Hello,

We survey wildlife for landowners and build most of our own field equipment. At our stations someone now walks in to change the sample tubes, and the animals stay away for a day. We want a camouflaged wheeled robot with a small arm and a depth camera to go in instead. We need ten a year, mid-priced and repairable by us.

It runs on level tracks and short grass in dry weather. Stones of 25 mm must pass under it. It should manage 0.5 m/s and turn round on the spot, because hides have dead ends. Gaps are 550 mm wide. In the van it stands in a space 500 mm long and 800 mm high, and one person lifts it, so 7 kg at most.

The arm must handle 50 g at 250 mm reach. A tube is 25 mm across and 80 mm tall. It stands on the ground ahead of the robot, and goes onto a stand at either side.

The camera is ours: a bar 165 x 30 x 40 mm, 300 g, with USB, on a tilting foot with a 1/4-20 thread. It sees 50 degrees from top to bottom. Its lenses must be at least 550 mm up, to look over the grass. One setting should cover the picking place and the ground to 1.5 m ahead. Twigs will push it with up to 10 N.

Please use our battery packs: 11.1 V, 5 Ah, 30 A, 140 x 45 x 27 mm, XT60 lead. We charge them in place and change them in the field. Anyone nearby must be able to stop wheels and arm by hand, and nothing may catch on the controls when it backs up.

We lay our own camouflage film, which only takes to flat or singly bent faces.

Our workshop is a small sheet-metal one. There is no money for moulds or press tools, and one fitter assembles each robot with hand tools.

Regards

The designer's answer:

**What the station visit asks**

Four loads settle most of the structure. The arm holds 50 g level at full reach, or stalls against something. The wheels scrub sideways in a turn on the spot. One wheel lands with three times the robot's weight on it. A twig pushes the camera with 10 N. I budget 5.1 kg, so the landing load is 3 × 5.1 × 9.81 = 150 N.

**Four driven wheels and no steering**

Two driven wheels and a castor would be cheaper. A castor small enough to swivel within the 500 mm length catches on 25 mm stones and digs into grass. Steered wheels need linkages and room to turn. I drive all four wheels and steer by skidding.

The tyres are 130 mm, the track 420 mm and the wheelbase 290 mm. With full grip, a turn asks 12.5 N × 145/210 × 0.065 m = 0.56 N m of each wheel. A 100:1 gearmotor is rated at 0.7 N m and gives 1.2 N m at its driver's limit. At 100 rpm it runs π × 0.13 × 100/60 = 0.68 m/s.

The wheel's middle lies 85 mm from the gearbox face. On the bare 6 mm shaft, the 150 N landing acts 79 mm beyond the gearbox's boss: about 560 MPa. So a turned 7075 hub runs in a 6801 bearing in the outer wall of a milled motor mount. The hub then carries the bending. The shaft still steadies its inner end, and in a landing that puts about 150 × 47.5/34.5 = 207 N on the gearbox's bearing. Its maker must confirm that load, or the hub needs a second bearing.

**A low deck for the arm, a high one for the camera**

A flat-topped body is simpler, but the arm would then stand at the roof's height of 224 mm. Its shoulder would be at 378 mm, and the long links would have to lean 40 degrees off plumb to clear the roof's front edge. The finger tips would then stop 378 − 240 × cos 40° − 103 = 91 mm above the ground, over the top of an 80 mm tube. On a front deck at 135 mm, the shoulder is at 289 mm. Leaning 128 degrees forward, with the wrist bent 26 more, the middle of the finger tips comes to 49 mm, ahead of the bow.

The shell is one folded sheet with flat faces, as the film wants. It is 1.21 mm 5052 aluminium, riveted to flat side panels. The tray below is 1.52 mm with flanges on all four sides.

**Five equal servos**

A waist turning 150 degrees each way lets the arm face the stands at both sides. Shoulder and elbow place the hand, and a wrist sets its slope; with two pitch joints, each point would force its own slope. The fifth servo grips. The shoulder's stored limit is 20 degrees behind upright, as from about 25 a straight arm would strike the tipped camera. With the elbow bent back as well, or the waist turned to the rear, the hand can still reach the camera, and only the arm's program keeps it off. That stays open until the program is proved in every pose.

With the arm level, the shoulder needs (0.085 × 0.10 + 0.085 × 0.22 + 0.12 × 0.29 + 0.05 × 0.33) × 9.81 = 0.77 N m. By the same sum the elbow needs about 0.4 and the wrist 0.1. The waist lifts nothing on level ground. One bus servo, rated 0.98 N m at 12 V and so 0.91 at 11.1 V, covers every joint, and the owner keeps one spare. It stalls at 2.9 N m.

Folded U-links of 1.52 mm sheet straddle the shoulder, elbow and wrist servos, each from the horn to a brass bush on the back. At the waist, a stalled shoulder would tip its 2.9 N m into the servo's 8 mm output shaft. A turntable in a 6805 bearing shares that moment, and the shaft still steadies its lower end. At worst that puts 2.9/0.012 = 240 N on the shaft, to be cleared with the servo's maker before release. The turntable is bonded into the inner ring at the height where it meets the horn, so the bearing does not pull on the servo.

**Fingers that stay parallel**

Swinging fingers need fewer pieces, but their faces meet a round tube at a changing angle. Mine slide on a printed rail, drawn in by a crank and two rods, from a gap of 32 mm to closed. On a 25 mm tube, the stored torque limit of 0.3 N m gives 0.3/(2 × 0.0089) = 17 N at each finger, before friction. The tube weighs 0.5 N.

**A thin mast on a stiffened roof**

A tube frame would be stiffer but more visible. I use one 9.5 mm rod of 7075, 315 mm long, in two milled clamps. The twig's 10 N makes 3.9 N m at the roof. A 54 mm strip of roof sheet alone would see about 290 MPa and yield; a folded channel under it sees 24 MPa.

**Power, stop and leads**

The pack parts into fused branches: wheels 10 A, arm 15 A, control 5 A and charging 3 A. With every motor stalled it gives 24.6 A, within its 30 A. The stop button's two contacts feed the coils of two relays, one for the wheels and one for the arm. If these came back as the button is released, only software would keep the wheels still. So their feed also runs through a small third relay, which holds itself in and, once dropped, stays out until a start button is pushed. Both buttons, main switch and charging socket sit in a trough across the stern. The stop button's head ends 23 mm inside the tyres.

Leads for the arm and the USB hub leave through one grommet with a 15 mm bore, which passes their plugs. Each servo has its own fuse and lead. All leads but the waist's run up the arm in loose loops, held by three ties. The Wi-Fi stick sits in the hub, outside the metal body. Computer, regulator, charger, hub, motors, servos and tyres are bought.

**Ten a year without tooling**

Body, links and brackets are laser cut and mostly folded, which is the shop's own trade. Rims, waist housing, cradle, rail and fingers are printed in nylon powder: their hollows and ledges would otherwise need moulds or many set-ups. Only pieces with bearing seats, close bores or shafts are milled or turned.

**Building it and getting back in**

Drives and boards go on the open tray, and all their leads but the pack's are plugged in there. The riveted cover, already carrying the hub, lower mast clamp and posts, is then lowered. Ramps on the tray's flanges guide it onto four ears. Mast, rear panel, wheels, arm and camera follow. At the waist, the horn centres the servo before the servo's own screws are tightened.

For service, sixteen M3 screws free the rear panel and cover; the corner ones are reached between the wheel spokes. The pack hangs on a belly hatch with four screws.

**Check against the brief**

The model that follows cannot yet turn within a 550 mm gap, and its release waits for the buyer's answers on dead ends, stands and cost, the makers' on the gearbox and servo loads, a changed start circuit, a transport strap, a proved arm program and the tests below.

- **Payload and reach:** met. 50 g at 331 mm to the middle of the pads, at 0.77 of 0.91 N m.
- **Tube on the ground:** met. The gap is 32 mm and the tips come down to 49 mm. Things under 60 mm tall must stand on something.
- **Stands at either side:** partly met. The waist turns far enough, but to set a tube down upright the hand must keep the slope at which it picked it. At 154 degrees, with the long links level, that gives 240 + 90.5 × sin 154° = 280 mm from the waist, 40 mm outside the tyres, on a stand 240 × cos 52° = 148 mm high. With both long links 20 mm shorter it would end at the tyres' outer edge, and the stand's top would have to reach in over the tyres. The buyer must say how high the stands are, as any other height costs reach.
- **Size:** partly met. 480 mm wide and, with the arm upright, 420 mm long and 632 mm high. Switched off, only gear friction holds the arm up, and fallen forward it makes 640 mm, over the 500 allowed. It needs a transport strap, which isn't in the model yet.
- **Mass:** to be weighed. The budget is 5.1 kg; the build may come nearer 6, still under 7. The wheels reach their rated torque in a full-grip turn at about 6.4 kg.
- **Stones:** to be tested under load. There are 29 mm under the hatch screws before the tyres sag, 4 more than asked.
- **Speed:** 0.63 m/s unloaded at 11.1 V; to be tested on grass.
- **Turning on the spot:** missed in a 550 mm gap, to be tested in the open. By calculation it asks 0.56 N m at 5.1 kg and 0.66 at 6 kg, of 0.7 rated, which is a thin margin. The tyres sweep a circle about 620 mm across, so it cannot turn within a 550 mm gap. Question to the buyer: are the dead ends 700 mm wide, which leaves 40 mm a side for drift in the turn, or may it back out of them, unsighted?
- **Lens height:** met, 573 mm at the steepest tilt.
- **View:** partly met. Set 40 degrees down, the camera covers the picking place and the ground to 0.577/tan 15° − 0.28 = 1.9 m ahead of the bow. An upright arm stands in the picture and a lowered wrist hides the finger tips, so the tube must be located first, with the arm swung aside.
- **Twig:** strength met fore and aft: the channel sees 24 of about 190 MPa, the mast 10 × 365/85 = 43 of about 500. Tipping is to be tested: 10 N at 0.61 m makes 6.1 N m, and 5.1 kg centred between the axles resists with only 50 × 0.145 = 7.3 N m. The centre of mass may lie at most 23 mm off that middle, so its place must be worked out first. A mast 80 mm longer would bring the push to 6.9 N m. Sideways the roof sheet takes more of the load; to be tested. The mast sways at an estimated 11 Hz, still to be tested, so sharp pictures need a stop.
- **Pack:** met. It is charged through the stern and changed from below, but that takes a key, six screws with the strap's two, and tipping the robot.
- **Stop:** met for cutting power. Nothing has a brake, so a raised arm may sink. After release, wheels and arm stay dead until the start button is pushed, unless that button sticks. This hazard is open: the start circuit must be changed to ignore a contact that is already closed.
- **Controls when backing:** partly met. A wall meets the tyres first, and in its trough of 42 mm the stop button's head stands 3 mm inside the stern. A trough of 32 mm would leave it 7 mm out, where a branch between the wheels could press it and stop the robot. A branch's end can still reach in, so backing into brush is to be tested.
- **Dry weather:** met. There are no seals and the stern is vented, so rain is ruled out.
- **Film, shop and tooling:** met for film and tooling, partly for the shop. The faces are flat but for rivet and screw heads, and there are no moulds or press tools. Printed, milled and turned pieces must come from outside, and the press nuts need a bench press. Nuts and standoffs are pressed into the blanks outside too, but into the camera bracket only after anodising, which eats steel. Assembly by one fitter with hand tools is partly met: hubs and waist bearing need a vice, and the inserts a soldering iron, or must come fitted.
- **Repair:** met with hand tools and a vice, though riveted and glued pieces have to be drilled or pulled apart.
- **Cost:** not costed. Prices for ten sets must be gathered, and the buyer asked for a limit.

design.py (build123d, millimetres) builds the pieces and their assembly, and ends with product, the parts list, where each made piece names the folder of its shop programs. Its other words: bodies: what moves as one, the first standing still; joins: how the copies of a body hold; joints: a tree, each at 0 in the pose drawn; loops: pins that close a linkage; rolls: how it runs on the floor; cables: drawn only; order: each copy with the way it comes from, and how far; show: about six seconds of the product at work; along: threaded on before the wire is fixed; yearly: how many are made in a year; spec: the ratings, loads, sizes and flows of such a product; drives: what moves each axis; tools: tool points with their payload. Part 1 of 3:

FILE: design.py
"""Four-wheel rover with a five-servo arm and a depth camera on a mast. The nose points to -y; left and right are as seen from the front."""
import math
from functools import cache

from build123d import *


UP = (Align.CENTER, Align.CENTER, Align.MIN)
DOWN = (Align.CENTER, Align.CENTER, Align.MAX)
SIDES = (-1, 1)

# ---- sheet and holes
PANEL = 1.21  # shell, panels and hatch
SHEET = 1.52  # tray, links and brackets
PLATE = 1.9  # the deck's doubler
HEAVY_PLATE = 3.04  # the arm's base plate
BEND_R = 2
M2_CLEAR, M25_CLEAR, M3_CLEAR, M4_CLEAR, M3_TAP_DRILL, M4_TAP_DRILL = 2.4, 2.7, 3.4, 4.5, 2.5, 3.3
TRIPOD_D, TRIPOD_PITCH, TRIPOD_CLEAR = 6.35, 1.27, 6.8  # 1/4-20 UNC, the camera's tripod thread
CLINCH_M3_HOLE, CLINCH_M4_HOLE, STANDOFF_HOLE = 4.2, 5.4, 4.2
RIVET_HOLE = 3.3
SUNK_HEAD = 6.72  # ISO 10642 M3
PANEL_HOLE = 4  # under rivets and M3 screws, with play for the bends' tolerance

# ---- body
BODY_W = 340
FLOOR_Z, NOSE_Z, DECK_Z, ROOF_Z = 32, 84, 135, 224
BOW_Y, CREASE_Y, STEP_Y, ROOF_Y, STERN_Y = -207, -146, -42, -3, 182
INNER_X = BODY_W / 2 - PANEL  # the side panels' inner faces
LIP_Y = STERN_Y - PANEL  # the rear panel's inner face
LIP_H = 20  # the shell's rear lip and the tray's flanges
LIP_SCREW = 12  # screws from the folded face
SKIN = [(BOW_Y, FLOOR_Z), (BOW_Y, NOSE_Z), (CREASE_Y, DECK_Z), (STEP_Y, DECK_Z), (ROOF_Y, ROOF_Z), (LIP_Y, ROOF_Z), (LIP_Y, ROOF_Z - LIP_H)]
TAB_H, TAB_GAP, RIVET_IN = 17, 0.5, 10.5  # rivet tabs along the shell's sides
RIVETS_ALONG = [(24,), (22, 58), (22, 82), (48,), (25, 92, 160)]  # on each face of the skin, from its start
CORNER_SCREWS_Y = (-177, 161)  # reached between the wheels' spokes
SIDE_SCREWS_Y = (-78, -8, 62, *CORNER_SCREWS_Y)  # the first three lie between the tyres
REAR_SCREWS_X = (-130, 0, 130)
SIDE_FLANGE_L, END_FLANGE_L, CORNER_FLANGE_L, BOW_PLAY = 216, 300, 18, 1
GUIDE_H, GUIDE_IN, GUIDE_RISE = 23, 4, 9  # the long flanges end in a ramp that leads the cover on
LEDGES_Y, LEDGE_W, LEDGE_PLAY, LEDGE_LEAD = (-118, 118), 10, 0.2, 1.2  # the cover comes to rest on four ears of the tray
AXLE_SLOT = 18
ROOF_GROMMET = (-122, 42)
VENT_W, VENT_L, VENT_PITCH = 4, 36, 10
RECESS_DEEP, RECESS_TOP, RECESS_H = 42, 196, 60  # a trough across the stern keeps the controls 23 inside the tyres and 3 inside the stern
RECESS_Y, CONTROLS_Z = STERN_Y - RECESS_DEEP, RECESS_TOP - RECESS_H / 2
INLET_Z, INLETS, OUTLET_X, OUTLETS = 70, 20, 135, 5  # air goes in low in the rear panel and out high
STOP_X, START_X, SWITCH_X, SOCKET_X = 60, 10, -40, -90
STOP_HOLE, SOCKET_HOLE = 22.3, 12.2

# ---- wheels
TYRE_D, TYRE_W, LUG_H, LUGS, TYRE_WALL = 130, 60, 3, 20, 3
AXLES_Y, TRACK = (-153, 137), 420
AXLE_Z = TYRE_D / 2
RIM_D, RIM_W, RIM_LIP, RIM_WALL, SPOKES, SPOKE_W = 76, 54, 2, 1.6, 6, 4
RIM_BOSS_D, RIM_SOCKET, RIM_SOCKET_PLAY, RIM_WEB = 22, 6, 0.3, 5
MOTOR_X = 125  # the gearbox's face
MOTOR_D, MOTOR_GEARS, MOTOR_CAN_D, MOTOR_CAN_L, MOTOR_ENCODER = 37, 26.5, 34.8, 30.7, 15.4  # 37D spur gear motor, 100:1
MOTOR_OFF, MOTOR_RING, MOTOR_BOSS_D, MOTOR_BOSS_H = 7, 31, 12, 6
SHAFT_D, SHAFT_FLAT, SHAFT_L, SHAFT_FLAT_L = 6, 5.5, 22, 12
MOTOR_HOLES = [(MOTOR_RING / 2 * math.cos(math.radians(a)), MOTOR_RING / 2 * math.sin(math.radians(a)) - MOTOR_OFF) for a in range(30, 360, 60)]
MOTOR_SCREWS, MOTOR_SCREW_HOLE, MOTOR_SCREW_WAY = MOTOR_HOLES[3:], 3.3, 6.2  # the three that lie clear of the bearing
MOUNT_W, MOUNT_H, MOUNT_L = 38.1, 44.45, 40  # across, up and along the axle
MOUNT_BASE, MOTOR_WALL, BEARING_WALL = 5.5, 5.3, 7
MOUNT_DROP = AXLE_Z - FLOOR_Z - SHEET
MOUNT_BOLTS = [(x, z) for x in (-13, 13) for z in (11, 27)]  # across and along the axle
MOUNT_PILOT, MOUNT_BORE, MOUNT_LEAD = MOTOR_BOSS_D + 0.03, 18, 0.3
AXLE_BEARING_ID, AXLE_BEARING_OD, AXLE_BEARING_W = 12, 21, 5  # 6801
MOUNT_SEAT = AXLE_BEARING_OD + 0.01  # H7: only the inner ring, which turns under the load, is pressed
KEEPERS = [(side * 13.4, 0) for side in SIDES]  # two screws whose heads keep the bearing in
HUB_START, HUB_L, HUB_D, HUB_SHANK, HUB_BORE, HUB_BORE_L = 7, 73, 14.287, 11.8, 6.03, 16  # from 9/16 inch bar
HUB_JOURNAL, HUB_SHOULDER = AXLE_BEARING_ID + 0.01, MOUNT_L - HUB_START  # k6
HUB_HEX, HUB_HEX_L, HUB_HEX_D, HUB_THREAD_L, HUB_DRILL_L = 12, 8, 13.6, 10, 13  # the 12 mm hexagon of model-car wheels
HUB_SCREWS_Z, HUB_CHAMFER, HUB_LEAD = (5, 11), 0.5, 0.3
WHEEL_OUT = TRACK / 2 - MOTOR_X
HUB_END = HUB_START + HUB_L

# ---- electrics on the tray
TRAY_TOP = FLOOR_Z + SHEET
STANDOFF_H, PCB, BOARD_CORNER = 8, 1.6, 3
BOARD_Z = FLOOR_Z + STANDOFF_H
BATTERY, BATTERY_Y = (140, 45, 27), -105
HATCH, HATCH_OPENING, HATCH_HOLES = (198, 102), (170, 88), (184, 72)  # the pack comes out from below, strapped to its hatch
STRAP_W, STRAP_FOOT, STRAP_BOLT, STRAP_TAB_W, STRAP_TAB_H, STRAP_PLAY = 40, 17, 35, 20, 16, 0.5
CUSHION, CUSHION_T, CUSHION_FITTED = (38, 38), 5, 3.7  # foam on the pack, squeezed by a quarter
STRAP_H = BATTERY[2] + CUSHION_FITTED
CONTROLLER, CONTROLLER_AT = (190, 90), (-30, 0)
CONTROLLER_HOLES = [(x, y) for x in (-90, -30, 90) for y in (-40, 40)]
COMPUTER, COMPUTER_AT, COMPUTER_HOLES = (85, 56), (0, 85), (58, 49)  # the hole pattern of the Raspberry Pi
CONVERTER, CONVERTER_HOLES, REGULATOR_AT, CHARGER_AT = (54, 26), (46, 0), (110, 40), (-115, 78)
IMU, IMU_AT, IMU_HOLES = (26, 20), (105, -15), (20, 0)
CONTROLLER_PLUGS = {"battery": (-76, -34), "arm": (-57, 15.5), "switch": (-60, 27.5), "charger": (-62, 38.5), "stop": (-44, 37), "regulator": (31, 37), "inertial": (62, -38)}
MOTOR_PLUGS = [(x, y) for y in (-20, 12) for x in (-29, 89)]
MODULE_USB = (30, -44)
TEST_PADS_AT, TEST_PADS_PITCH, TEST_PAD_HOLE = (72, 32), (6, 0), 2.15
RAIL_VOLTS, SERVO_AMPS, WHEEL_AMPS, REGULATOR_AMPS = 12, 2.7, 2.1, 2.5  # a servo stalled, a wheel at its driver's limit, the regulator at its rating
BUS_PLUGS = {"power": (-15, 13), "usb": (-16, -1)}
SERVO_FEEDS = {"waist": (5.5, 4.5), "shoulder": (-6.5, -14), "elbow": (6.5, -14), "wrist": (-6.5, -26), "grip": (6.5, -26)}  # a plug and a fuse for each servo

# ---- bus servo STS3215; its output turns about z, its tail points to -y
SERVO_W, SERVO_T, SERVO_HEAD, SERVO_TAIL = 24.7, 29, 10.1, 35.1
SERVO_FACE = SERVO_T / 2
SERVO_HOLE_X, SERVO_NEAR_Y, SERVO_DEEP = 10.25, -8.3, 5.5  # four holes for 2 mm screws in each face
SERVO_HOLES = [(side * SERVO_HOLE_X, -29) for side in SIDES]  # the tail's pair on the horn's side
SERVO_BACK_HOLES = [(side * SERVO_HOLE_X, -32.75) for side in SIDES]  # and on the back
SERVO_NEAR_HOLES = [(side * SERVO_HOLE_X, SERVO_NEAR_Y) for side in SIDES]
RIDGE_W, RIDGE_H, RIDGE_END, RIDGE_STARTS, RIDGE_PLAY = 14, 1.5, -34, (-10.5, -16.5), 0.3  # the raised covers, front and back
SERVO_BOSS_D, SERVO_BOSS_H = 6, 3.6  # rear pivot, for a 3 mm screw
SERVO_PLUGS = [(-5.5, -13.5), (5.5, -13.5)]
HORN_D, HORN_T, HORN_FACE, HORN_PCD, HORN_HOLE = 20, 2.5, 18.6, 14, 7  # four M3 on a 14 mm circle, as on STS3215 horns
HORN_HOLES = [(x * HORN_PCD / 2 * math.cos(math.pi / 4), y * HORN_PCD / 2 * math.sin(math.pi / 4)) for x in SIDES for y in SIDES]

# ---- arm
ARM_Y = -94
POST_H, POST_AF = 45, 5.5
POSTS = [(x, y) for x in (-40, 40) for y in (-21, 35)]  # about the waist axis
BASE_W, BASE_WAIST, BASE_FRONT, BASE_BACK, BASE_STRIP = 100, 84, -28, 54, 26
BASE_Z = DECK_Z + POST_H
DOUBLER, DOUBLER_WINDOW = (96, 68), (50, 30)
HOUSING_W, HOUSING_FRONT, HOUSING_BACK, HOUSING_H, HOUSING_R = 44, -25, 40, 40, 4
HOUSING_LIP, HOUSING_PLAY, HOUSING_POCKET = (30, 3, 7), 0.5, (39, 40)  # the lip locates the cap; the servo hangs clear of the walls
HOUSING_BOLTS = [(x, y) for x in (-17.5, 17.5) for y in (-16.5, 34.5)]
HOUSING_Z = BASE_Z + HEAVY_PLATE
CAP_T, CAP_BORE, CAP_LEAD, CAP_CHANNEL = 13, 33.5, 0.4, (16, 2)
CAP_BOLT_SINK, CAP_BOLT_SUNK, CAP_SERVO_SINK, CAP_SERVO_SUNK = 6, 6, 4.5, 7.5  # counterbores
CAP_FRONT, CAP_SCREW_Z = HOUSING_FRONT + HOUSING_LIP[1], 3
CAP_Z = HOUSING_Z + HOUSING_H
BEARING_ID, BEARING_OD, BEARING_W = 25, 37, 7  # 6805
CAP_SEAT = BEARING_OD - 0.02  # N7
SPACER_H = 20
BUS_BOARD, BUS_BOARD_HOLE = (46, 61), 3.2
TURNTABLE_H, TURNTABLE_BORE, TURNTABLE_PILOT = 20, 4.5, (HORN_HOLE - 0.2, 1.2)
HORN_SEAT, HORN_SEAT_DEEP, HORN_SEAT_LEAD = HORN_D + 0.04, 1.5, 0.3  # centres the servo on the bearing
JOURNAL_D, JOURNAL_LEAD, JOURNAL_FLOAT = BEARING_ID - 0.03, 0.5, 0.5  # slides in until it meets the horn, and is bonded at that height
JOURNAL_L = CAP_T + JOURNAL_FLOAT + SERVO_FACE - HORN_FACE
TURNTABLE_STEPS = [(28, 10.5), (34, 13), (26, 16.5), (32, TURNTABLE_H)]  # diameter, and the height at which it ends
FOOT_DROP, FOOT_W, FOOT_LEG = 42, 26, 17
LINK_W, LONG_LINK, SHORT_LINK = 22, 78, 30
BUSH_D, BUSH_L, BUSH_FLANGE_D, BUSH_FLANGE_T, BUSH_BORE, BUSH_LEAD = HORN_HOLE - 0.25, 2.5, 11, 1.5, 3.2, 0.3
SHOULDER_LEAN, ELBOW_LEAN, WRIST_LEAN = 0, 20, -10
SHOULDER_BACK, SHOULDER_DOWN = 20, 130  # from upright; ahead of the bow the finger tips come within 50 of the floor: things 60 tall and more are picked off it

# ---- gripper, about its servo
CRADLE_W, CRADLE_T, CRADLE_BACK, CRADLE_LIP, CRADLE_SUNK = 32, 5, 13, 3, 1.8
UPSTAND_T, UPSTAND_TOP, APRON_T, APRON_DROP, APRON_SCREW_Z, TONGUE_T = 3, 10, 2, 15, 5, 5  # cradle and rail are tied together round the servo's tail
RAIL_L, RAIL_W, RAIL_H, RAIL_FLOOR, RAIL_WALL, RAIL_LEDGE = 71, 42, 8, 3, 2.6, 2.2
SLIDE_PLAY, SLIDE_LIFT = 0.3, 0.5  # at each side; up and down
CRANK_D, CRANK_T, CRANK_R, CRANK_EAR, CRANK_SINK = 23, 4.76, 9.5, 8, 6.9
ROD_L, ROD_W, ROD_T, ROD_EYE = 23, 8.5, 2.28, 4.75
SLEEVE_D, SLEEVE_L, SLEEVE_FLANGE_D, SLEEVE_FLANGE_T, SLEEVE_BORE, SLEEVE_LEAD = 4.5, 2.6, 7, 1.2, 3.1, 0.1
INSERT_HOLE, INSERT_L = 4, 5  # M3 heat-set inserts
FINGER_L, FINGER_W, FINGER_TOP, FINGER_WALL, FINGER_PIN = 19.5, 32, 53, 2.5, 16
JAW_Z, BRIDGE_T, BRIDGE_HOLE, PIN_BOSS = 29.5, 4.5, 3.1, 7.6  # a bridge holds the upper end of the rod's pin
PAD_T, PAD_W, PAD_H = 2, 30, 23
GAP = 32  # between the pads, open
CRANK_TOP = HORN_FACE + CRANK_T
BRIDGE_Z = CRANK_TOP + SLEEVE_L + SLEEVE_FLANGE_T
SLIDE_Z = SERVO_FACE + RAIL_FLOOR
UPSTAND_Y = -SERVO_TAIL - SLIDE_PLAY - UPSTAND_T  # its front face

# ---- mast and camera
MAST_Y, MAST_D = 153, 9.525
MAST_L, MAST_LEAD = 315, 0.6  # it stands on the roof
MAST_TOP = ROOF_Z + MAST_L
BEAM_W, BEAM_H, BEAM_FRONT, BEAM_BACK, BEAM_BOLT_Y = 54, 14, 32, 173, 42  # a channel under the roof takes the mast's moment
CLAMP_W, CLAMP_FRONT, CLAMP_BACK, CLAMP_FLANGE, CLAMP_BOSS_W, CLAMP_H, CLAMP_R = 46, -9, 13, 6, 20, 20, 4
CLAMP_BORE, CLAMP_LEAD, CLAMP_SLIT, CLAMP_BOLT_X, PINCH_Y, PINCH_Z = 9.6, 0.4, 1.2, 16, 8.5, 13
HEAD_W, HEAD_H, HEAD_FRONT, HEAD_BACK, HEAD_SHELF, HEAD_EYE = 53, 36, -37, 13, -3, 7
HEAD_T, HEAD_BEND_R = 2.28, 2.5
CAMERA_SCREW_Y = -20
CAMERA_W, CAMERA_H, CAMERA_D, CAMERA_TAPER = 165, 30, 40, 9
CAMERA_FRONT, CAMERA_RISE = -42, 20  # the bar's face and middle, from its hinge
CAMERA_FOOT = (52, 40, 9)
CAMERA_HINGE = (-18, 14)  # y and z, from the foot's screw: ahead of the foot, so that the bar can tip down past it
CAMERA_UP, CAMERA_DOWN = 10, 45  # set 40 down, its field of 50 degrees holds the gripper's lowest place and the floor to 2 m ahead
LENS_X = (-36, 36)
HUB_BAR, HUB_BAR_Y, HUB_BAR_Z = (120, 22, 18), 10, 256  # the USB hub: size, front face, middle
HUB_PORTS, HUB_PITCH, USB_A = 4, 22, (12, 12, 4.5)  # USB-A: wide, deep, high
RADIO, USB_GRIP = (16, 20, 8), 0.04  # the Wi-Fi stick, in the hub and so outside the metal body; how far it opens the socket's springs
LEG_X, LEG_W, LEG_H, LEG_FOOT, LEG_BOLT = 36, 22, 40, 30, 20

# ---- cable ties 2.5 x 100
TIE_W, TIE_T, TIE_HEAD = 2.5, 1, (5, 3.6, 4.7)
ROOF_BUNDLE, ROOF_PITCH = 11.2, 4.3  # four leads under the grommet
SERVO_LEAD, ARM_BUNDLE, ARM_PITCH, ARM_BEND = 2.6, 6.6, 2.7, 10.5  # four leads up the arm
ARM_TIE_OUT, ARM_TIE_SLANTS = 22, (25, 45, 10)  # a tie near the plug of shoulder, elbow and wrist
CAMERA_LEAD, MAST_TIE_Z = 4, 390


# ================================================================ sections
def skin_turns(path):
    """How far the path turns at each corner, in radians; to the right is positive."""
    ways = [math.atan2(b[1] - a[1], b[0] - a[0]) for a, b in zip(path, path[1:])]
    return [0, *[(a - b + math.pi) % math.tau - math.pi for a, b in zip(ways, ways[1:])], 0]


def bent_section(path, thick, radius=BEND_R):
    """The section of a bent sheet. path: the corners of one face; the metal lies to its right."""
    turns, corners = skin_turns(path), [Vector(*p) for p in path]
    ways = [(b - a).normalized() for a, b in zip(corners, corners[1:])]
    other = [p + Vector(w.Y, -w.X) * thick + w * thick * math.tan(turn / 2) for p, w, turn in zip(corners, [*ways, ways[-1]], turns)]
    with BuildSketch() as section:
        Polygon(*other, *corners[::-1], align=None)
        for near, far, turn in list(zip(corners, other, turns))[1:-1]:
            outside, inside = (near, far) if turn > 0 else (far, near)
            fillet(section.vertices().sort_by_distance(outside)[0], radius + thick)
            fillet(section.vertices().sort_by_distance(inside)[0], radius)
    return section.sketch


def half_section(*corners):
    """A half section (radius, height), to be revolved about z."""
    with BuildSketch(Plane.XZ) as section:
        Polygon(*corners, align=None)
    return section.sketch


def grid(centre, pitch):
    """The two or four holes of a board."""
    return sorted({(centre[0] + i * pitch[0] / 2, centre[1] + j * pitch[1] / 2) for i in SIDES for j in SIDES})


def skin_point(face, along, depth):
    """(y, z) of a point beside a face of the skin."""
    a, b = Vector(*SKIN[face]), Vector(*SKIN[face + 1])
    run = (b - a).normalized()
    point = a + run * along + Vector(run.Y, -run.X) * depth
    return point.X, point.Y


RIVETS = [skin_point(face, along, RIVET_IN) for face, row in enumerate(RIVETS_ALONG) for along in row]
TRAY_BOLTS = [(side * (MOTOR_X + along), y + across) for y in AXLES_Y for side in SIDES for across, along in MOUNT_BOLTS]
STRAP_BOLTS = [(0, BATTERY_Y + side * STRAP_BOLT) for side in SIDES]
HATCH_BOLTS = grid((0, BATTERY_Y), HATCH_HOLES)
STANDOFFS = [*[(CONTROLLER_AT[0] + x, CONTROLLER_AT[1] + y) for x, y in CONTROLLER_HOLES], *grid(COMPUTER_AT, COMPUTER_HOLES),
             *grid(REGULATOR_AT, CONVERTER_HOLES), *grid(CHARGER_AT, CONVERTER_HOLES), *grid(IMU_AT, IMU_HOLES)]
LEG_BOLTS = [(side * LEG_X, HUB_BAR_Y + LEG_BOLT) for side in SIDES]
MAST_BOLTS = [(side * CLAMP_BOLT_X, MAST_Y) for side in SIDES]
DECK_POSTS = [(x, ARM_Y + y) for x, y in POSTS]


# ================================================================ body
def make_shell():
    """Bow, nose, front deck, step and roof in one sheet, with a rivet tab on each side of each face."""
    fold, turns = BEND_R + PANEL, skin_turns(SKIN)
    with BuildPart() as shell:
        extrude(Plane.YZ * bent_section(SKIN, PANEL), amount=INNER_X - fold, both=True)
        for face in range(len(RIVETS_ALONG)):
            a, b = Vector(0, *SKIN[face]), Vector(0, *SKIN[face + 1])
            length, run = (b - a).length, (b - a).normalized()
            root = [TAB_GAP + (fold if turn > 0 else BEND_R) * math.tan(abs(turn) / 2) for turn in turns[face:face + 2]]
            tip = [start + (TAB_H - fold) * math.tan(max(turn, 0) / 2) for start, turn in zip(root, turns[face:face + 2])]
            with BuildSketch(Plane(a + run * root[0], x_dir=(1, 0, 0), z_dir=run)):  # the tabs' bends
                with Locations((INNER_X - fold, fold)):
                    Circle(fold)
                    Circle(BEND_R, mode=Mode.SUBTRACT)
                    Rectangle(fold, fold, align=(Align.MIN, Align.MAX), mode=Mode.INTERSECT)
                mirror(about=Plane.YZ)
            extrude(amount=length - sum(root))
            with BuildSketch(Plane.YZ.offset(INNER_X - PANEL), Plane.YZ.offset(-INNER_X)):  # the tabs, mitred
                Polygon(skin_point(face, root[0], fold), skin_point(face, tip[0], TAB_H), skin_point(face, length - tip[1], TAB_H), skin_point(face, length - root[1], fold), align=None)
                with Locations(*[skin_point(face, along, RIVET_IN) for along in RIVETS_ALONG[face]]):
                    Circle(RIVET_HOLE / 2, mode=Mode.SUBTRACT)
            extrude(amount=PANEL)
        with BuildSketch(Plane.XY.offset(DECK_Z)):
            with Locations(*DECK_POSTS):
                Circle(M3_CLEAR / 2)
        with BuildSketch(Plane.XY.offset(ROOF_Z)):
            with Locations((0, BEAM_BOLT_Y)):
                Circle(M3_CLEAR / 2)
            with Locations(*MAST_BOLTS):
                Circle(M4_CLEAR / 2)
            with Locations(*LEG_BOLTS):
                Circle(CLINCH_M3_HOLE / 2)
            with Locations(ROOF_GROMMET):
                Circle(GROMMET_HOLE / 2)
        extrude(amount=-PANEL, mode=Mode.SUBTRACT)
        with BuildSketch(Plane.XZ.offset(-LIP_Y)):
            with Locations(*[(x, ROOF_Z - LIP_SCREW) for x in REAR_SCREWS_X]):
                Circle(CLINCH_M3_HOLE / 2)
        extrude(amount=PANEL, mode=Mode.SUBTRACT)
    return shell.part


def make_side_panel():
    with BuildPart() as panel:
        with BuildSketch() as outline:
            Polygon((STERN_Y, FLOOR_Z), (STERN_Y, ROOF_Z), *SKIN[4::-1], align=None)
            fillet(outline.vertices(), BEND_R + PANEL)
            with Locations(*[(y, FLOOR_Z) for y in AXLES_Y]):  # the panel drops over the axles
                SlotCenterToCenter(2 * (AXLE_Z - FLOOR_Z), AXLE_SLOT, rotation=90, mode=Mode.SUBTRACT)
            with Locations(*[(y, FLOOR_Z) for y in LEDGES_Y]):  # notches for the tray's ears
                half = LEDGE_W / 2 + LEDGE_PLAY
                Polygon((-half - LEDGE_LEAD, 0), (half + LEDGE_LEAD, 0), (half, SHEET), (-half, SHEET), align=None, mode=Mode.SUBTRACT)
            with Locations(*RIVETS, *[(y, FLOOR_Z + LIP_SCREW) for y in SIDE_SCREWS_Y]):
                Circle(PANEL_HOLE / 2, mode=Mode.SUBTRACT)
        extrude(amount=PANEL)
    return panel.part


def make_rear_panel():
    """A trough across it holds the controls; its floor slopes, to let a hand in."""
    low = RECESS_TOP - RECESS_H
    path = [(STERN_Y, ROOF_Z - 0.5), (STERN_Y, RECESS_TOP), (RECESS_Y, RECESS_TOP), (RECESS_Y, low), (STERN_Y, low - RECESS_DEEP), (STERN_Y, FLOOR_Z + 0.5)]
    with BuildPart() as panel:
        extrude(Plane.YZ * bent_section(path, PANEL), amount=INNER_X - 0.5, both=True)
        corners = panel.edges().filter_by(Axis.Y).group_by(Axis.Z)
        fillet(corners[0] + corners[-1], 2)
        with BuildSketch(Plane.XZ.offset(-STERN_Y)):
            with Locations(*[(x, z) for x in REAR_SCREWS_X for z in (FLOOR_Z + LIP_SCREW, ROOF_Z - LIP_SCREW)]):
                Circle(PANEL_HOLE / 2)
            with Locations((0, INLET_Z)), GridLocations(VENT_PITCH, 0, INLETS, 1):
                SlotOverall(VENT_L, VENT_W, rotation=90)
        with BuildSketch(Plane.XZ.offset(-RECESS_Y)):
            for x, hole in ((STOP_X, STOP_HOLE), (SWITCH_X, SWITCH_HOLE), (SOCKET_X, SOCKET_HOLE), (START_X, SOCKET_HOLE)):
                with Locations((x, CONTROLS_Z)):
                    Circle(hole / 2)
            with Locations(*[(side * OUTLET_X, CONTROLS_Z) for side in SIDES]), GridLocations(VENT_PITCH, 0, OUTLETS, 1):
                SlotOverall(VENT_L, VENT_W, rotation=90)
        extrude(amount=PANEL, mode=Mode.SUBTRACT)
    return panel.part


def make_tray():
    fold, front, top = BEND_R + SHEET, BOW_Y + PANEL + BOW_PLAY, FLOOR_Z + LIP_H
    with BuildPart() as tray:
        with BuildSketch(Plane.XY.offset(FLOOR_Z)):
            with Locations((0, (front + LIP_Y) / 2)):
                RectangleRounded(2 * (INNER_X - fold), LIP_Y - front - 2 * fold, 3)
            with Locations(*[(0, y) for y in LEDGES_Y]):
                RectangleRounded(BODY_W, LEDGE_W, 1)
        extrude(amount=SHEET)
        across = bent_section([(INNER_X, top), (INNER_X, FLOOR_Z), (-INNER_X, FLOOR_Z), (-INNER_X, top)], SHEET)
        guide = [(INNER_X - GUIDE_IN, FLOOR_Z + GUIDE_H + GUIDE_RISE), (INNER_X, FLOOR_Z + GUIDE_H), (INNER_X, FLOOR_Z)]
        extrude(Plane.XZ * bent_section([*guide, *[(-x, z) for x, z in guide[::-1]]], SHEET), amount=SIDE_FLANGE_L / 2, both=True)
        for y in CORNER_SCREWS_Y:  # these hold the side panels beyond the axles
            extrude(Plane.XZ.offset(-y) * across, amount=CORNER_FLANGE_L / 2, both=True)
        extrude(Plane.YZ * bent_section([(LIP_Y, top), (LIP_Y, FLOOR_Z), (front, FLOOR_Z), (front, top)], SHEET), amount=END_FLANGE_L / 2, both=True)
        with BuildSketch(Plane.XY.offset(FLOOR_Z)):
            with Locations(*TRAY_BOLTS):
                Circle(M4_CLEAR / 2)
            with Locations(*HATCH_BOLTS):
                Circle(CLINCH_M3_HOLE / 2)
            with Locations(*STANDOFFS):
                Circle(STANDOFF_HOLE / 2)
            with Locations((0, BATTERY_Y)):
                RectangleRounded(*HATCH_OPENING, 5)
        extrude(amount=SHEET, mode=Mode.SUBTRACT)
        with BuildSketch(Plane.YZ):
            with Locations(*[(y, FLOOR_Z + LIP_SCREW) for y in SIDE_SCREWS_Y]):
                Circle(CLINCH_M3_HOLE / 2)
        extrude(amount=INNER_X, both=True, mode=Mode.SUBTRACT)
        with BuildSketch(Plane.XZ.offset(-LIP_Y)):
            with Locations(*[(x, FLOOR_Z + LIP_SCREW) for x in REAR_SCREWS_X]):
                Circle(CLINCH_M3_HOLE / 2)
        extrude(amount=SHEET, mode=Mode.SUBTRACT)
    return tray.part


def make_battery_hatch():
    with BuildPart() as hatch:
        with BuildSketch():
            RectangleRounded(*HATCH, 6)
            with GridLocations(*HATCH_HOLES, 2, 2):
                Circle(M3_CLEAR / 2, mode=Mode.SUBTRACT)
            with GridLocations(0, 2 * STRAP_BOLT, 1, 2):
                Circle(PANEL_HOLE / 2, mode=Mode.SUBTRACT)
        extrude(amount=-PANEL)
    return hatch.part


def make_roof_beam():
    half = BEAM_W / 2
    with BuildPart() as beam:
        extrude(Plane.XZ.offset(-BEAM_BACK) * bent_section([(-half, -BEAM_H), (-half, 0), (half, 0), (half, -BEAM_H)], SHEET), amount=BEAM_BACK - BEAM_FRONT, dir=(0, -1, 0))
        with Locations(*MAST_BOLTS):
            Hole(CLINCH_M4_HOLE / 2)
        with Locations((0, BEAM_BOLT_Y)):
            Hole(CLINCH_M3_HOLE / 2)
    return beam.part


def make_deck_doubler():  # spreads the arm's load
    with BuildPart() as doubler:
        with BuildSketch():
            with Locations((0, (POSTS[0][1] + POSTS[1][1]) / 2)):
                RectangleRounded(*DOUBLER, 5)
                RectangleRounded(*DOUBLER_WINDOW, 8, mode=Mode.SUBTRACT)
            with Locations(*POSTS):
                Circle(M3_CLEAR / 2, mode=Mode.SUBTRACT)
        extrude(amount=-PLATE)
    return doubler.part


def make_battery_strap():
    """A hat over the pack, with a tab down each of its ends."""
    side, end, top = BATTERY[1] / 2 + STRAP_PLAY, BATTERY[0] / 2 + STRAP_PLAY, STRAP_H
    toe = side + SHEET + STRAP_FOOT
    with BuildPart() as strap:
        extrude(Plane.YZ * bent_section([(toe, 0), (side, 0), (side, top), (-side, top), (-side, 0), (-toe, 0)], SHEET), amount=STRAP_W / 2, both=True)
        extrude(Plane.XZ * bent_section([(end, top - STRAP_TAB_H), (end, top), (-end, top), (-end, top - STRAP_TAB_H)], SHEET), amount=STRAP_TAB_W / 2, both=True)
        with GridLocations(0, 2 * STRAP_BOLT, 1, 2):
            Cylinder(CLINCH_M3_HOLE / 2, SHEET, align=UP, mode=Mode.SUBTRACT)
    return strap.part


def make_cushion():
    with BuildPart() as cushion:
        with BuildSketch():
            RectangleRounded(*CUSHION, 3)
        extrude(amount=CUSHION_T)
    return cushion.part


# ================================================================ wheels; the axle is z, the gearbox's face z = 0
def make_motor_mount():
    """A channel: the gearbox is screwed to one wall, and the bearing in the other carries the wheel."""
    with BuildPart() as mount:
        with BuildSketch(Plane.YZ):
            with Locations((-MOUNT_DROP, 0)):
                Rectangle(MOUNT_H, MOUNT_L, align=Align.MIN)
            with Locations((MOUNT_BASE - MOUNT_DROP, MOTOR_WALL)):
                Rectangle(MOUNT_H, MOUNT_L - MOTOR_WALL - BEARING_WALL, align=Align.MIN, mode=Mode.SUBTRACT)
        extrude(amount=MOUNT_W / 2, both=True)
        with Locations((0, 0, MOTOR_WALL)):
            Hole(MOUNT_PILOT / 2, MOTOR_WALL)
            with Locations(*MOTOR_SCREWS):
                Hole(MOTOR_SCREW_HOLE / 2, MOTOR_WALL)
        Cone(MOUNT_PILOT / 2 + MOUNT_LEAD, MOUNT_PILOT / 2, MOUNT_LEAD, align=UP, mode=Mode.SUBTRACT)  # lead-in
        with Locations((0, 0, MOUNT_L)):
            CounterBoreHole(MOUNT_BORE / 2, MOUNT_SEAT / 2, AXLE_BEARING_W, BEARING_WALL)  # seat of the 6801
            Cone(MOUNT_SEAT / 2, MOUNT_SEAT / 2 + MOUNT_LEAD, MOUNT_LEAD, align=DOWN, mode=Mode.SUBTRACT)
            with Locations(*MOTOR_SCREWS):
                Hole(MOTOR_SCREW_WAY / 2, BEARING_WALL)  # the motor's screws go through here on the driver
            with Locations(*KEEPERS):
                Hole(2, BEARING_WALL)  # M4
        with BuildSketch(Plane.XZ.offset(MOUNT_DROP)):
            with Locations(*MOUNT_BOLTS):
                Circle(2)  # M4
        extrude(amount=-MOUNT_BASE, mode=Mode.SUBTRACT)
    return mount.part


def hub_steps():
    """(diameter, z) from the shank's end to the shoulder: the shank passes through the bearing, and a ramp leads it on to the journal."""
    journal = HUB_SHOULDER - AXLE_BEARING_W
    return [(HUB_SHANK - 2 * HUB_CHAMFER, 0), (HUB_SHANK, HUB_CHAMFER), (HUB_SHANK, journal - 1), (HUB_JOURNAL, journal), (HUB_JOURNAL, HUB_SHOULDER), (HUB_D, HUB_SHOULDER)]


def make_wheel_hub():
    neck = HUB_L - HUB_HEX_L
    with BuildPart() as hub:
        revolve(half_section((0, 0), *[(d / 2, z) for d, z in hub_steps()], (HUB_D / 2, neck), (0, neck)))
        with BuildPart():
            with Locations((0, 0, neck)):
                Cylinder(HUB_HEX_D / 2, HUB_HEX_L, align=UP)
            chamfer(edges().group_by(Axis.Z)[-1], HUB_CHAMFER)
            with BuildSketch():
                RegularPolygon(HUB_HEX / 2, 6, major_radius=False)
            extrude(amount=HUB_L, mode=Mode.INTERSECT)
        Cylinder(HUB_BORE / 2, HUB_BORE_L, align=UP, mode=Mode.SUBTRACT)
        Cone(HUB_BORE / 2 + HUB_LEAD, HUB_BORE / 2, HUB_LEAD, align=UP, mode=Mode.SUBTRACT)  # lead-in
        with Locations((0, 0, HUB_L)):
            CounterBoreHole(M4_TAP_DRILL / 2, 2, HUB_THREAD_L, HUB_DRILL_L)  # M4 for the wheel screw
        with BuildSketch(Plane.XZ):
            with Locations(*[(0, z) for z in HUB_SCREWS_Z]):
                Circle(1.5)  # M3 set screws, on the shaft's flat
        extrude(amount=-HUB_D, mode=Mode.SUBTRACT)
    return hub.part


def make_rim():
    r, w, seat = RIM_D / 2, RIM_W / 2, HUB_END - WHEEL_OUT
    with BuildPart() as rim:
        revolve(half_section((r - RIM_WALL, -w), (r + RIM_LIP, -w), (r + RIM_LIP, RIM_LIP - w), (r, RIM_LIP - w), (r, w - RIM_LIP), (r + RIM_LIP, w - RIM_LIP), (r + RIM_LIP, w), (r - RIM_WALL, w)))
        with BuildSketch(Plane.XY.offset(seat - RIM_SOCKET)) as star:
            Circle(RIM_BOSS_D / 2)
            with PolarLocations(0, SPOKES):
                Rectangle(r - RIM_WALL / 2, SPOKE_W, align=(Align.MIN, Align.CENTER))
        extrude(amount=RIM_SOCKET + RIM_WEB)
        with BuildSketch(Plane.XY.offset(seat)):
            RegularPolygon((HUB_HEX + RIM_SOCKET_PLAY) / 2, 6, major_radius=False)
        extrude(amount=-RIM_SOCKET, mode=Mode.SUBTRACT)
        with Locations((0, 0, seat - RIM_SOCKET)):
            Cone(HUB_HEX / 2 + 1.2, HUB_HEX / 2, 1.2, align=UP, mode=Mode.SUBTRACT)  # lead-in
        Hole(M4_CLEAR / 2)
    return rim.part


def tyre_section(crown, half_width, bead):
    """The tyre's outline from bead to bead: a bulging wall, a round shoulder and a slightly crowned tread."""
    with BuildSketch(Plane.XZ) as section:
        with BuildLine():
            Polyline((crown - 16, -half_width), (RIM_D / 2 + RIM_LIP + 1, -bead), (RIM_D / 2, -bead), (RIM_D / 2, bead), (RIM_D / 2 + RIM_LIP + 1, bead), (crown - 16, half_width))
            for side in SIDES:
                ThreePointArc((crown - 16, side * half_width), (crown - 6.5, side * (half_width - 3.5)), (crown - 2, side * (half_width - 12)))
            ThreePointArc((crown - 2, 12 - half_width), (crown, 0), (crown - 2, half_width - 12))
        make_face()
    return section.sketch


def tyre_room():
    return tyre_section(TYRE_D / 2 - LUG_H - TYRE_WALL, TYRE_W / 2 - 1 - TYRE_WALL, RIM_W / 2 - RIM_LIP - 2 * TYRE_WALL)


def make_tyre():
    shoulder = [(-6, 15), (5, 18), (6.5, 33), (-6.5, 33)]  # lugs: round the tyre, across it
    centre = [(-7, -3), (0, -3), (1, 4), (8, 6.5), (8, 14), (-1, 12), (-6, 8)]
    with BuildPart() as tyre:
        for side in SIDES:
            for lug, root, shift in ((shoulder, 50, 0), (centre, 58, 0.5)):
                angles = [math.tau * (k + shift + (side > 0) / 2) / LUGS for k in range(LUGS)]
                with BuildSketch(*[Plane((0, 0, 0), x_dir=(-side * math.sin(a), side * math.cos(a), 0), z_dir=(math.cos(a), math.sin(a), 0)).offset(root) for a in angles]):
                    Polygon(*lug, align=None)
                extrude(amount=TYRE_D / 2 + 1 - root)
        revolve(tyre_section(TYRE_D / 2, TYRE_W / 2, RIM_W / 2 - RIM_LIP), mode=Mode.INTERSECT)
        revolve(tyre_section(TYRE_D / 2 - LUG_H, TYRE_W / 2 - 1, RIM_W / 2 - RIM_LIP))
        revolve(tyre_room(), mode=Mode.SUBTRACT)
    return tyre.part


def make_tyre_foam():
    with BuildPart() as foam:
        revolve(tyre_room())
    return foam.part


def make_gear_motor():
    end = -MOTOR_GEARS - MOTOR_CAN_L
    with BuildPart() as motor:
        with Locations((0, -MOTOR_OFF, 0)):
            Cylinder(MOTOR_D / 2, 3, align=DOWN)  # front plate
            Cylinder(MOTOR_D / 2 - 0.3, MOTOR_GEARS, align=DOWN)
            with Locations((0, 0, -MOTOR_GEARS)):
                Cylinder(MOTOR_CAN_D / 2, MOTOR_CAN_L, align=DOWN)
        with Locations(*MOTOR_HOLES):
            Cylinder(1.5, 6, mode=Mode.SUBTRACT)
        fillet(motor.edges().filter_by(GeomType.CIRCLE).group_by(Axis.Z)[0], 2)
        Cylinder(MOTOR_BOSS_D / 2, MOTOR_BOSS_H, align=UP)
        Cylinder(SHAFT_D / 2 + 0.03, 2 * MOTOR_BOSS_H, mode=Mode.SUBTRACT)
        with Locations((0, -MOTOR_OFF, end)):
            Cylinder(5, 2.5, align=DOWN)  # rear bearing
            with GridLocations(22, 0, 2, 1):
                Box(0.5, 3, 6, align=DOWN)  # terminals
        with Locations((0, -MOTOR_OFF, end - 2.5)):
            Cylinder(MOTOR_CAN_D / 2 - 1, 1.6, align=DOWN)  # encoder board
            Cylinder(7, MOTOR_ENCODER - 2.5, align=DOWN)  # its magnet
            with Locations((0, -11, 0)):
                Box(15, 6, 7, align=DOWN)  # plug for six wires
    return motor.part


def make_motor_shaft():
    with BuildPart() as shaft:
        with Locations((0, 0, SHAFT_L)):
            Cylinder(SHAFT_D / 2, SHAFT_L + MOTOR_BOSS_H - 0.1, align=DOWN)
        chamfer(shaft.edges().group_by(Axis.Z)[-1], 0.5)
        with Locations((0, SHAFT_FLAT, SHAFT_L)):
            Box(SHAFT_D, SHAFT_D, SHAFT_FLAT_L, align=DOWN, mode=Mode.SUBTRACT)
    return shaft.part


# ================================================================ arm
def make_servo_case():
    middle, length = (SERVO_HEAD - SERVO_TAIL) / 2, SERVO_HEAD + SERVO_TAIL
    with BuildPart() as case:
        with BuildSketch():
            with Locations((0, middle)):
                RectangleRounded(SERVO_W, length, 2.5)
        extrude(amount=SERVO_FACE, both=True)
        with BuildSketch(Plane.XY.offset(-10), Plane.XY.offset(9.6)):  # seams of the three case parts
            with Locations((0, middle)):
                RectangleRounded(SERVO_W, length, 2.5)
                RectangleRounded(SERVO_W - 0.6, length - 0.6, 2.2, mode=Mode.SUBTRACT)
        extrude(amount=0.4, mode=Mode.SUBTRACT)
        for start, side in zip(RIDGE_STARTS, (1, -1)):
            with BuildSketch(Plane.XY.offset(side * SERVO_FACE)):
                with Locations((0, (start + RIDGE_END) / 2)):
                    RectangleRounded(RIDGE_W, start - RIDGE_END, 2)
            extrude(amount=side * RIDGE_H)
        with Locations((0, 0, -SERVO_FACE)):
            Cylinder(SERVO_BOSS_D / 2, SERVO_BOSS_H, align=DOWN)
            with Locations((0, 0, -SERVO_BOSS_H)):
                Cylinder(1.5, SERVO_DEEP, align=UP, mode=Mode.SUBTRACT)
            with Locations(*SERVO_PLUGS):
                Box(10, 4, 1.5, align=UP, mode=Mode.SUBTRACT)  # bus sockets, three pins at 2.5 mm, plugs in
            with Locations(*SERVO_BACK_HOLES, *SERVO_NEAR_HOLES):
                Cylinder(1, SERVO_DEEP, align=UP, mode=Mode.SUBTRACT)
        with Locations((0, 0, SERVO_FACE)):
            Cylinder(4, 5, align=DOWN, mode=Mode.SUBTRACT)  # the output's bearing
            with Locations(*SERVO_HOLES, *SERVO_NEAR_HOLES):
                Cylinder(1, SERVO_DEEP, align=DOWN, mode=Mode.SUBTRACT)
    return case.part


def make_servo_horn():
    with BuildPart() as horn:
        with Locations((0, 0, HORN_FACE)):
            Cylinder(HORN_D / 2, HORN_T, align=DOWN)
            Cylinder(3.96, HORN_FACE - SERVO_FACE + 4.9, align=DOWN)  # output shaft
            Cylinder(3.2, 2.2, align=DOWN, mode=Mode.SUBTRACT)
        with Locations((0, 0, HORN_FACE - 2.2)):
            Cylinder(2.7, 1.8, align=UP)  # centre screw
        with Locations(*HORN_HOLES):
            Hole(1.5)
    return horn.part


def make_base_plate():
    with BuildPart() as plate:
        with BuildSketch() as outline:
            with Locations((0, (BASE_FRONT + BASE_BACK) / 2)):
                Rectangle(BASE_W, BASE_BACK - BASE_FRONT)
            with Locations(*[(side * BASE_W / 2, BASE_BACK - BASE_STRIP) for side in SIDES]):  # the waist that the leads pass
                Rectangle(BASE_W - BASE_WAIST, BASE_BACK - BASE_FRONT - BASE_STRIP - 16, align=(Align.CENTER, Align.MAX), mode=Mode.SUBTRACT)
            fillet(outline.vertices(), 3)
            with Locations(*POSTS, *HOUSING_BOLTS):
                Circle(M3_CLEAR / 2, mode=Mode.SUBTRACT)
            with Locations((0, -SERVO_PLUGS[0][1])):
                SlotOverall(26, 10, mode=Mode.SUBTRACT)  # way of the waist servo's plug
        extrude(amount=HEAVY_PLATE)
    return plate.part


def housing_outline(front):
    with BuildSketch() as outline:
        with Locations((0, (front + HOUSING_BACK) / 2)):
            RectangleRounded(HOUSING_W, HOUSING_BACK - front, HOUSING_R)
    return outline.sketch


def make_waist_housing():
    with BuildPart() as housing:
        extrude(housing_outline(HOUSING_FRONT), amount=HOUSING_H)
        with Locations((0, HOUSING_FRONT, HOUSING_H)):
            Box(*HOUSING_LIP, align=(Align.CENTER, Align.MIN, Align.MIN))
        chamfer(housing.edges().filter_by(Axis.X).group_by(Axis.Z)[-1], 0.6)
        with BuildSketch():  # the servo's room, its tail to the rear
            with Locations((0, CAP_FRONT)):
                Rectangle(SERVO_W + 2 * HOUSING_PLAY, SERVO_TAIL + HOUSING_PLAY - CAP_FRONT, align=(Align.CENTER, Align.MIN))
            with Locations((0, (HOUSING_BOLTS[0][1] + HOUSING_BOLTS[1][1]) / 2)):
                RectangleRounded(*HOUSING_POCKET, 3)
            with Locations(*HOUSING_BOLTS):
                Circle(M3_CLEAR / 2)
        extrude(amount=HOUSING_H, mode=Mode.SUBTRACT)
        with BuildSketch(Plane.XZ.offset(-CAP_FRONT)):
            with Locations((0, HOUSING_H + CAP_SCREW_Z)):
                Circle(M3_CLEAR / 2)
        extrude(amount=HOUSING_LIP[1], mode=Mode.SUBTRACT)
    return housing.part


CAP_SERVO_HOLES = [(x, -y) for x, y in SERVO_HOLES]


def make_bearing_cap():
    with BuildPart() as cap:
        extrude(housing_outline(CAP_FRONT), amount=CAP_T)
        with Locations((0, 0, CAP_T)):
            CounterBoreHole(CAP_BORE / 2, CAP_SEAT / 2, BEARING_W)  # seat of the 6805
            Cone(CAP_SEAT / 2, CAP_SEAT / 2 + CAP_LEAD, CAP_LEAD, align=DOWN, mode=Mode.SUBTRACT)
            with Locations(*HOUSING_BOLTS):
                CounterBoreHole(M3_CLEAR / 2, CAP_BOLT_SINK / 2, CAP_BOLT_SUNK)
            with Locations(*CAP_SERVO_HOLES):
                CounterBoreHole(M2_CLEAR / 2, CAP_SERVO_SINK / 2, CAP_SERVO_SUNK)
        Box(CAP_CHANNEL[0], HOUSING_BACK, CAP_CHANNEL[1], align=(Align.CENTER, Align.MIN, Align.MIN), mode=Mode.SUBTRACT)  # clears the servo's cover
        with BuildSketch(Plane.XZ):
            with Locations((0, CAP_SCREW_Z)):
                Circle(1.5)  # M3, for the housing's lip
        extrude(amount=-CAP_FRONT, mode=Mode.SUBTRACT)
    return cap.part


def make_turntable():
    """The face that lies on the horn is z = 0."""
    pilot_d, pilot_h = TURNTABLE_PILOT
    with BuildPart() as table:
        with Locations((0, 0, -HORN_SEAT_DEEP)):
            Cylinder(JOURNAL_D / 2, JOURNAL_L + HORN_SEAT_DEEP, align=UP)
            chamfer(table.edges().group_by(Axis.Z)[0], JOURNAL_LEAD)
            Cylinder(HORN_SEAT / 2, HORN_SEAT_DEEP, align=UP, mode=Mode.SUBTRACT)
            Cone(HORN_SEAT / 2 + HORN_SEAT_LEAD, HORN_SEAT / 2, HORN_SEAT_LEAD, align=UP, mode=Mode.SUBTRACT)
        start = JOURNAL_L
        for diameter, end in [*TURNTABLE_STEPS, (pilot_d, TURNTABLE_H + pilot_h)]:
            with Locations((0, 0, start)):
                Cylinder(diameter / 2, end - start, align=UP)
            start = end
        Hole(TURNTABLE_BORE / 2)
        with Locations(*HORN_HOLES):
            Hole(M3_CLEAR / 2)
    return table.part


def horn_pattern():
    with BuildSketch() as holes:
        Circle(HORN_HOLE / 2)
        with Locations(*HORN_HOLES):
            Circle(M3_CLEAR / 2)
    return holes.sketch


def ridge_room():
    """The outline that clears the raised cover on a servo's face."""
    with BuildSketch() as room:
        with Locations((0, RIDGE_END - RIDGE_PLAY)):
            RectangleRounded(RIDGE_W + 2 * RIDGE_PLAY, SERVO_TAIL, 2, align=(Align.CENTER, Align.MIN))
    return room.sketch


def u_link(length):
    """Straddles a servo: one leg on its horn, the other on its rear pivot; the web is length up y."""
    out = HORN_FACE + SHEET
    with BuildPart() as link:
        extrude(Plane.YZ * bent_section([(-LINK_W / 2, out), (length, out), (length, -out), (-LINK_W / 2, -out)], SHEET), amount=LINK_W / 2, both=True)
        with BuildSketch():  # round ends
            Rectangle(LINK_W, LINK_W / 2, align=(Align.CENTER, Align.MAX))
            Circle(LINK_W / 2, mode=Mode.SUBTRACT)
        extrude(amount=out, both=True, mode=Mode.SUBTRACT)
        extrude(horn_pattern(), amount=out, both=True, mode=Mode.SUBTRACT)
        extrude(Plane.XZ.offset(-length) * horn_pattern(), amount=SHEET, mode=Mode.SUBTRACT)
    return link.part


def make_long_link():
    return u_link(LONG_LINK)


def make_short_link():
    return u_link(SHORT_LINK)


def make_servo_foot():
    out, top = SERVO_FACE + SHEET, FOOT_LEG - FOOT_DROP
    with BuildPart() as foot:
        extrude(Plane.YZ * bent_section([(top, -out), (-FOOT_DROP, -out), (-FOOT_DROP, out), (top, out)], SHEET), amount=FOOT_W / 2, both=True)
        extrude(ridge_room(), amount=out, both=True, mode=Mode.SUBTRACT)  # each leg is a fork
        fillet(foot.edges().filter_by(Axis.Z).group_by(Axis.Y)[-1], 2)
        for holes, side in ((SERVO_HOLES, 1), (SERVO_BACK_HOLES, -1)):
            with BuildSketch():
                with Locations(*holes):
                    Circle(M2_CLEAR / 2)
            extrude(amount=side * out, mode=Mode.SUBTRACT)
        extrude(Plane.XZ.offset(FOOT_DROP) * horn_pattern(), amount=-SHEET, mode=Mode.SUBTRACT)
    return foot.part


def flanged_bush(diameter, length, flange_d, flange_t, bore, lead):
    with BuildPart() as bush:
        Cylinder(diameter / 2, length, align=UP)
        chamfer(bush.edges().group_by(Axis.Z)[0], lead)
        with Locations((0, 0, length)):
            Cylinder(flange_d / 2, flange_t, align=UP)
        Hole(bore / 2)
    return bush.part


def make_pivot_bush():
    return flanged_bush(BUSH_D, BUSH_L, BUSH_FLANGE_D, BUSH_FLANGE_T, BUSH_BORE, BUSH_LEAD)


# ================================================================ gripper
def make_cradle():
    lift = CRADLE_T + SERVO_FACE
    with BuildPart() as cradle:
        with BuildSketch():
            with Locations((0, (CRADLE_BACK + UPSTAND_Y) / 2)):
                RectangleRounded(CRADLE_W, CRADLE_BACK - UPSTAND_Y, 2)
        extrude(amount=CRADLE_T + CRADLE_LIP)
        with Locations((0, UPSTAND_Y, CRADLE_T)):
            Box(SERVO_W + 2 * SLIDE_PLAY, CRADLE_BACK - UPSTAND_Y, CRADLE_LIP, align=(Align.CENTER, Align.MIN, Align.MIN), mode=Mode.SUBTRACT)  # two lips clock the servo
            Box(SERVO_W + 2 * SLIDE_PLAY, UPSTAND_T, SERVO_FACE + UPSTAND_TOP, align=(Align.CENTER, Align.MIN, Align.MIN))
        chamfer(cradle.edges().filter_by(Axis.X).group_by(Axis.Z)[-1], 0.6)
        extrude(ridge_room().moved(Pos(0, 0, CRADLE_T)), amount=-CRADLE_SUNK, mode=Mode.SUBTRACT)
        with Locations((0, 0, CRADLE_T)):
            CounterBoreHole(SERVO_BOSS_D / 2 + 0.2, HORN_D / 2 + 0.5, CRADLE_SUNK)  # pilot for its boss, room for the screw heads
            with Locations(*HORN_HOLES):
                Hole(M3_CLEAR / 2)
            with Locations(*SERVO_BACK_HOLES):
                Hole(M2_CLEAR / 2)
        with BuildSketch():
            with Locations(SERVO_PLUGS[0]):
                RectangleRounded(11, 8, 1.5)  # the bus plug goes through
        extrude(amount=CRADLE_T, mode=Mode.SUBTRACT)
        with BuildSketch(Plane.XZ.offset(-UPSTAND_Y)):
            with Locations((0, lift + APRON_SCREW_Z)):
                Circle(INSERT_HOLE / 2)
        extrude(amount=-UPSTAND_T, mode=Mode.SUBTRACT)
    return cradle.part

def make_rail():
    """A channel with two ledges, under which the fingers slide; its tongue is screwed to the servo, its apron to the cradle."""
    with BuildPart() as rail:
        with BuildSketch(Plane.YZ):
            with Locations((0, SERVO_FACE)):
                Rectangle(RAIL_W, RAIL_H, align=(Align.CENTER, Align.MIN))
            with Locations((0, SLIDE_Z)):
                Rectangle(RAIL_W - 2 * RAIL_WALL, RAIL_H - RAIL_FLOOR - RAIL_LEDGE, align=(Align.CENTER, Align.MIN), mode=Mode.SUBTRACT)
                Rectangle(FINGER_W + 2 * SLIDE_PLAY, RAIL_H, align=(Align.CENTER, Align.MIN), mode=Mode.SUBTRACT)
        extrude(amount=RAIL_L / 2, both=True)
        with BuildSketch(Plane.YZ) as tongue:
            front, top = UPSTAND_Y - APRON_T, SERVO_FACE + TONGUE_T
            Polygon((-RAIL_W / 2, SERVO_FACE), (-RAIL_W / 2, top), (front, top), (front, SERVO_FACE - APRON_DROP), (UPSTAND_Y, SERVO_FACE - APRON_DROP), (UPSTAND_Y, SERVO_FACE), align=None)
            fillet(tongue.vertices().sort_by_distance((front, top))[0], TONGUE_T - 1)
        extrude(amount=FOOT_W / 2, both=True)
        extrude(ridge_room().moved(Pos(0, 0, SERVO_FACE)), amount=RIDGE_H + SLIDE_PLAY, mode=Mode.SUBTRACT)
        Hole(HORN_D / 2 + 0.75)
        with Locations(*SERVO_HOLES):
            Hole(M2_CLEAR / 2)
        with BuildSketch(Plane.XZ.offset(-UPSTAND_Y)):
            with Locations((0, APRON_SCREW_Z)):
                Circle(M3_CLEAR / 2)
        extrude(amount=APRON_T, mode=Mode.SUBTRACT)
    return rail.part


def crank_blank():
    with BuildPart() as blank:
        with BuildSketch() as outline:
            Circle(CRANK_D / 2)
            SlotCenterToCenter(2 * CRANK_R, CRANK_EAR)
            fillet(outline.vertices().filter_by(lambda v: abs(v.Y) > 1), 3)
        extrude(amount=CRANK_T)
    return blank.part


def make_crank():
    with BuildPart() as crank:
        add(crank_blank())
        with Locations((0, 0, CRANK_T)):
            with Locations(*HORN_HOLES):
                CounterSinkHole(M3_CLEAR / 2, CRANK_SINK / 2, counter_sink_angle=90)
            with GridLocations(2 * CRANK_R, 0, 2, 1):
                Hole(1.5)  # M3, for the rods' pins
    return crank.part


def make_rod():
    with BuildPart() as rod:
        with BuildSketch():
            with Locations((ROD_L / 2, 0)):
                SlotCenterToCenter(ROD_L, ROD_W)
                with GridLocations(ROD_L, 0, 2, 1):
                    Circle(ROD_EYE / 2, mode=Mode.SUBTRACT)
        extrude(amount=ROD_T)
    return rod.part


def make_rod_sleeve():
    return flanged_bush(SLEEVE_D, SLEEVE_L, SLEEVE_FLANGE_D, SLEEVE_FLANGE_T, SLEEVE_BORE, SLEEVE_LEAD)


def make_finger():
    """A jaw plate between two wedge-shaped cheeks, on a shoe that runs in the rail. The pad's face is x = 0."""
    sole, shoe_h = SLIDE_Z + SLIDE_LIFT / 2, RAIL_H - RAIL_FLOOR - RAIL_LEDGE - SLIDE_LIFT
    with BuildPart() as finger:
        with BuildSketch(Plane.XZ):
            Polygon((PAD_T, sole), (FINGER_L, sole), (FINGER_L, SERVO_FACE + RAIL_H + 1), (PAD_T + FINGER_WALL, FINGER_TOP), (PAD_T, FINGER_TOP), align=None)
        extrude(amount=FINGER_W / 2, both=True)
        with Locations((PAD_T, 0, sole)):
            Box(FINGER_L - PAD_T, RAIL_W - 2 * RAIL_WALL - 2 * SLIDE_PLAY, shoe_h, align=(Align.MIN, Align.CENTER, Align.MIN))
        with BuildSketch(Plane.XZ):  # hollow for crank and rod; the rod's pin stands between a bar and a bridge
            clear, top = CRANK_D / 2 + SLIDE_LIFT, BRIDGE_Z + BRIDGE_T
            Polygon((0, sole), (clear, sole), (clear, CRANK_TOP), (FINGER_L, CRANK_TOP), (FINGER_L, BRIDGE_Z), (clear, BRIDGE_Z), (clear, JAW_Z), (0, JAW_Z), align=None)
            Polygon((PAD_T + FINGER_WALL, top), (FINGER_L, top), (FINGER_L, FINGER_TOP), (PAD_T + FINGER_WALL, FINGER_TOP), align=None)
        extrude(amount=FINGER_W / 2 - FINGER_WALL, both=True, mode=Mode.SUBTRACT)
        for low, high, hole in ((sole, CRANK_TOP, INSERT_HOLE), (BRIDGE_Z, top, BRIDGE_HOLE)):
            with Locations((FINGER_PIN, 0, low)):
                Cylinder(PIN_BOSS / 2, high - low, align=UP)
                Cylinder(hole / 2, high - low, align=UP, mode=Mode.SUBTRACT)
    return finger.part


def make_pad():
    with BuildPart() as pad:
        with BuildSketch():
            RectangleRounded(PAD_W, PAD_H, 2)
        extrude(amount=PAD_T)
    return pad.part


# ================================================================ mast and camera
def make_mast():
    with BuildPart() as mast:
        Cylinder(MAST_D / 2, MAST_L, align=UP)
        chamfer(mast.edges().filter_by(GeomType.CIRCLE), MAST_LEAD)
    return mast.part


def make_mast_clamp():
    with BuildPart() as clamp:
        with Locations((0, (CLAMP_FRONT + CLAMP_BACK) / 2)):
            Box(CLAMP_W, CLAMP_BACK - CLAMP_FRONT, CLAMP_FLANGE, align=UP)
            fillet(clamp.edges().filter_by(Axis.Z), CLAMP_R)
            Box(CLAMP_BOSS_W, CLAMP_BACK - CLAMP_FRONT, CLAMP_H, align=UP)
        Hole(CLAMP_BORE / 2)
        with Locations((0, 0, CLAMP_H)):
            Cone(CLAMP_BORE / 2, CLAMP_BORE / 2 + CLAMP_LEAD, CLAMP_LEAD, align=DOWN, mode=Mode.SUBTRACT)  # lead-in
        with GridLocations(2 * CLAMP_BOLT_X, 0, 2, 1):
            Hole(M4_CLEAR / 2)
        Box(CLAMP_SLIT, CLAMP_BACK, CLAMP_H, align=(Align.CENTER, Align.MIN, Align.MIN), mode=Mode.SUBTRACT)  # slit
        with Locations(Location((0, PINCH_Y, PINCH_Z), (0, 90, 0))):  # pinch screw: clear on one side, M4 on the other
            Cylinder(M4_CLEAR / 2, CLAMP_BOSS_W / 2, align=UP, mode=Mode.SUBTRACT)
            Cylinder(2, CLAMP_BOSS_W / 2, align=DOWN, mode=Mode.SUBTRACT)
    return clamp.part
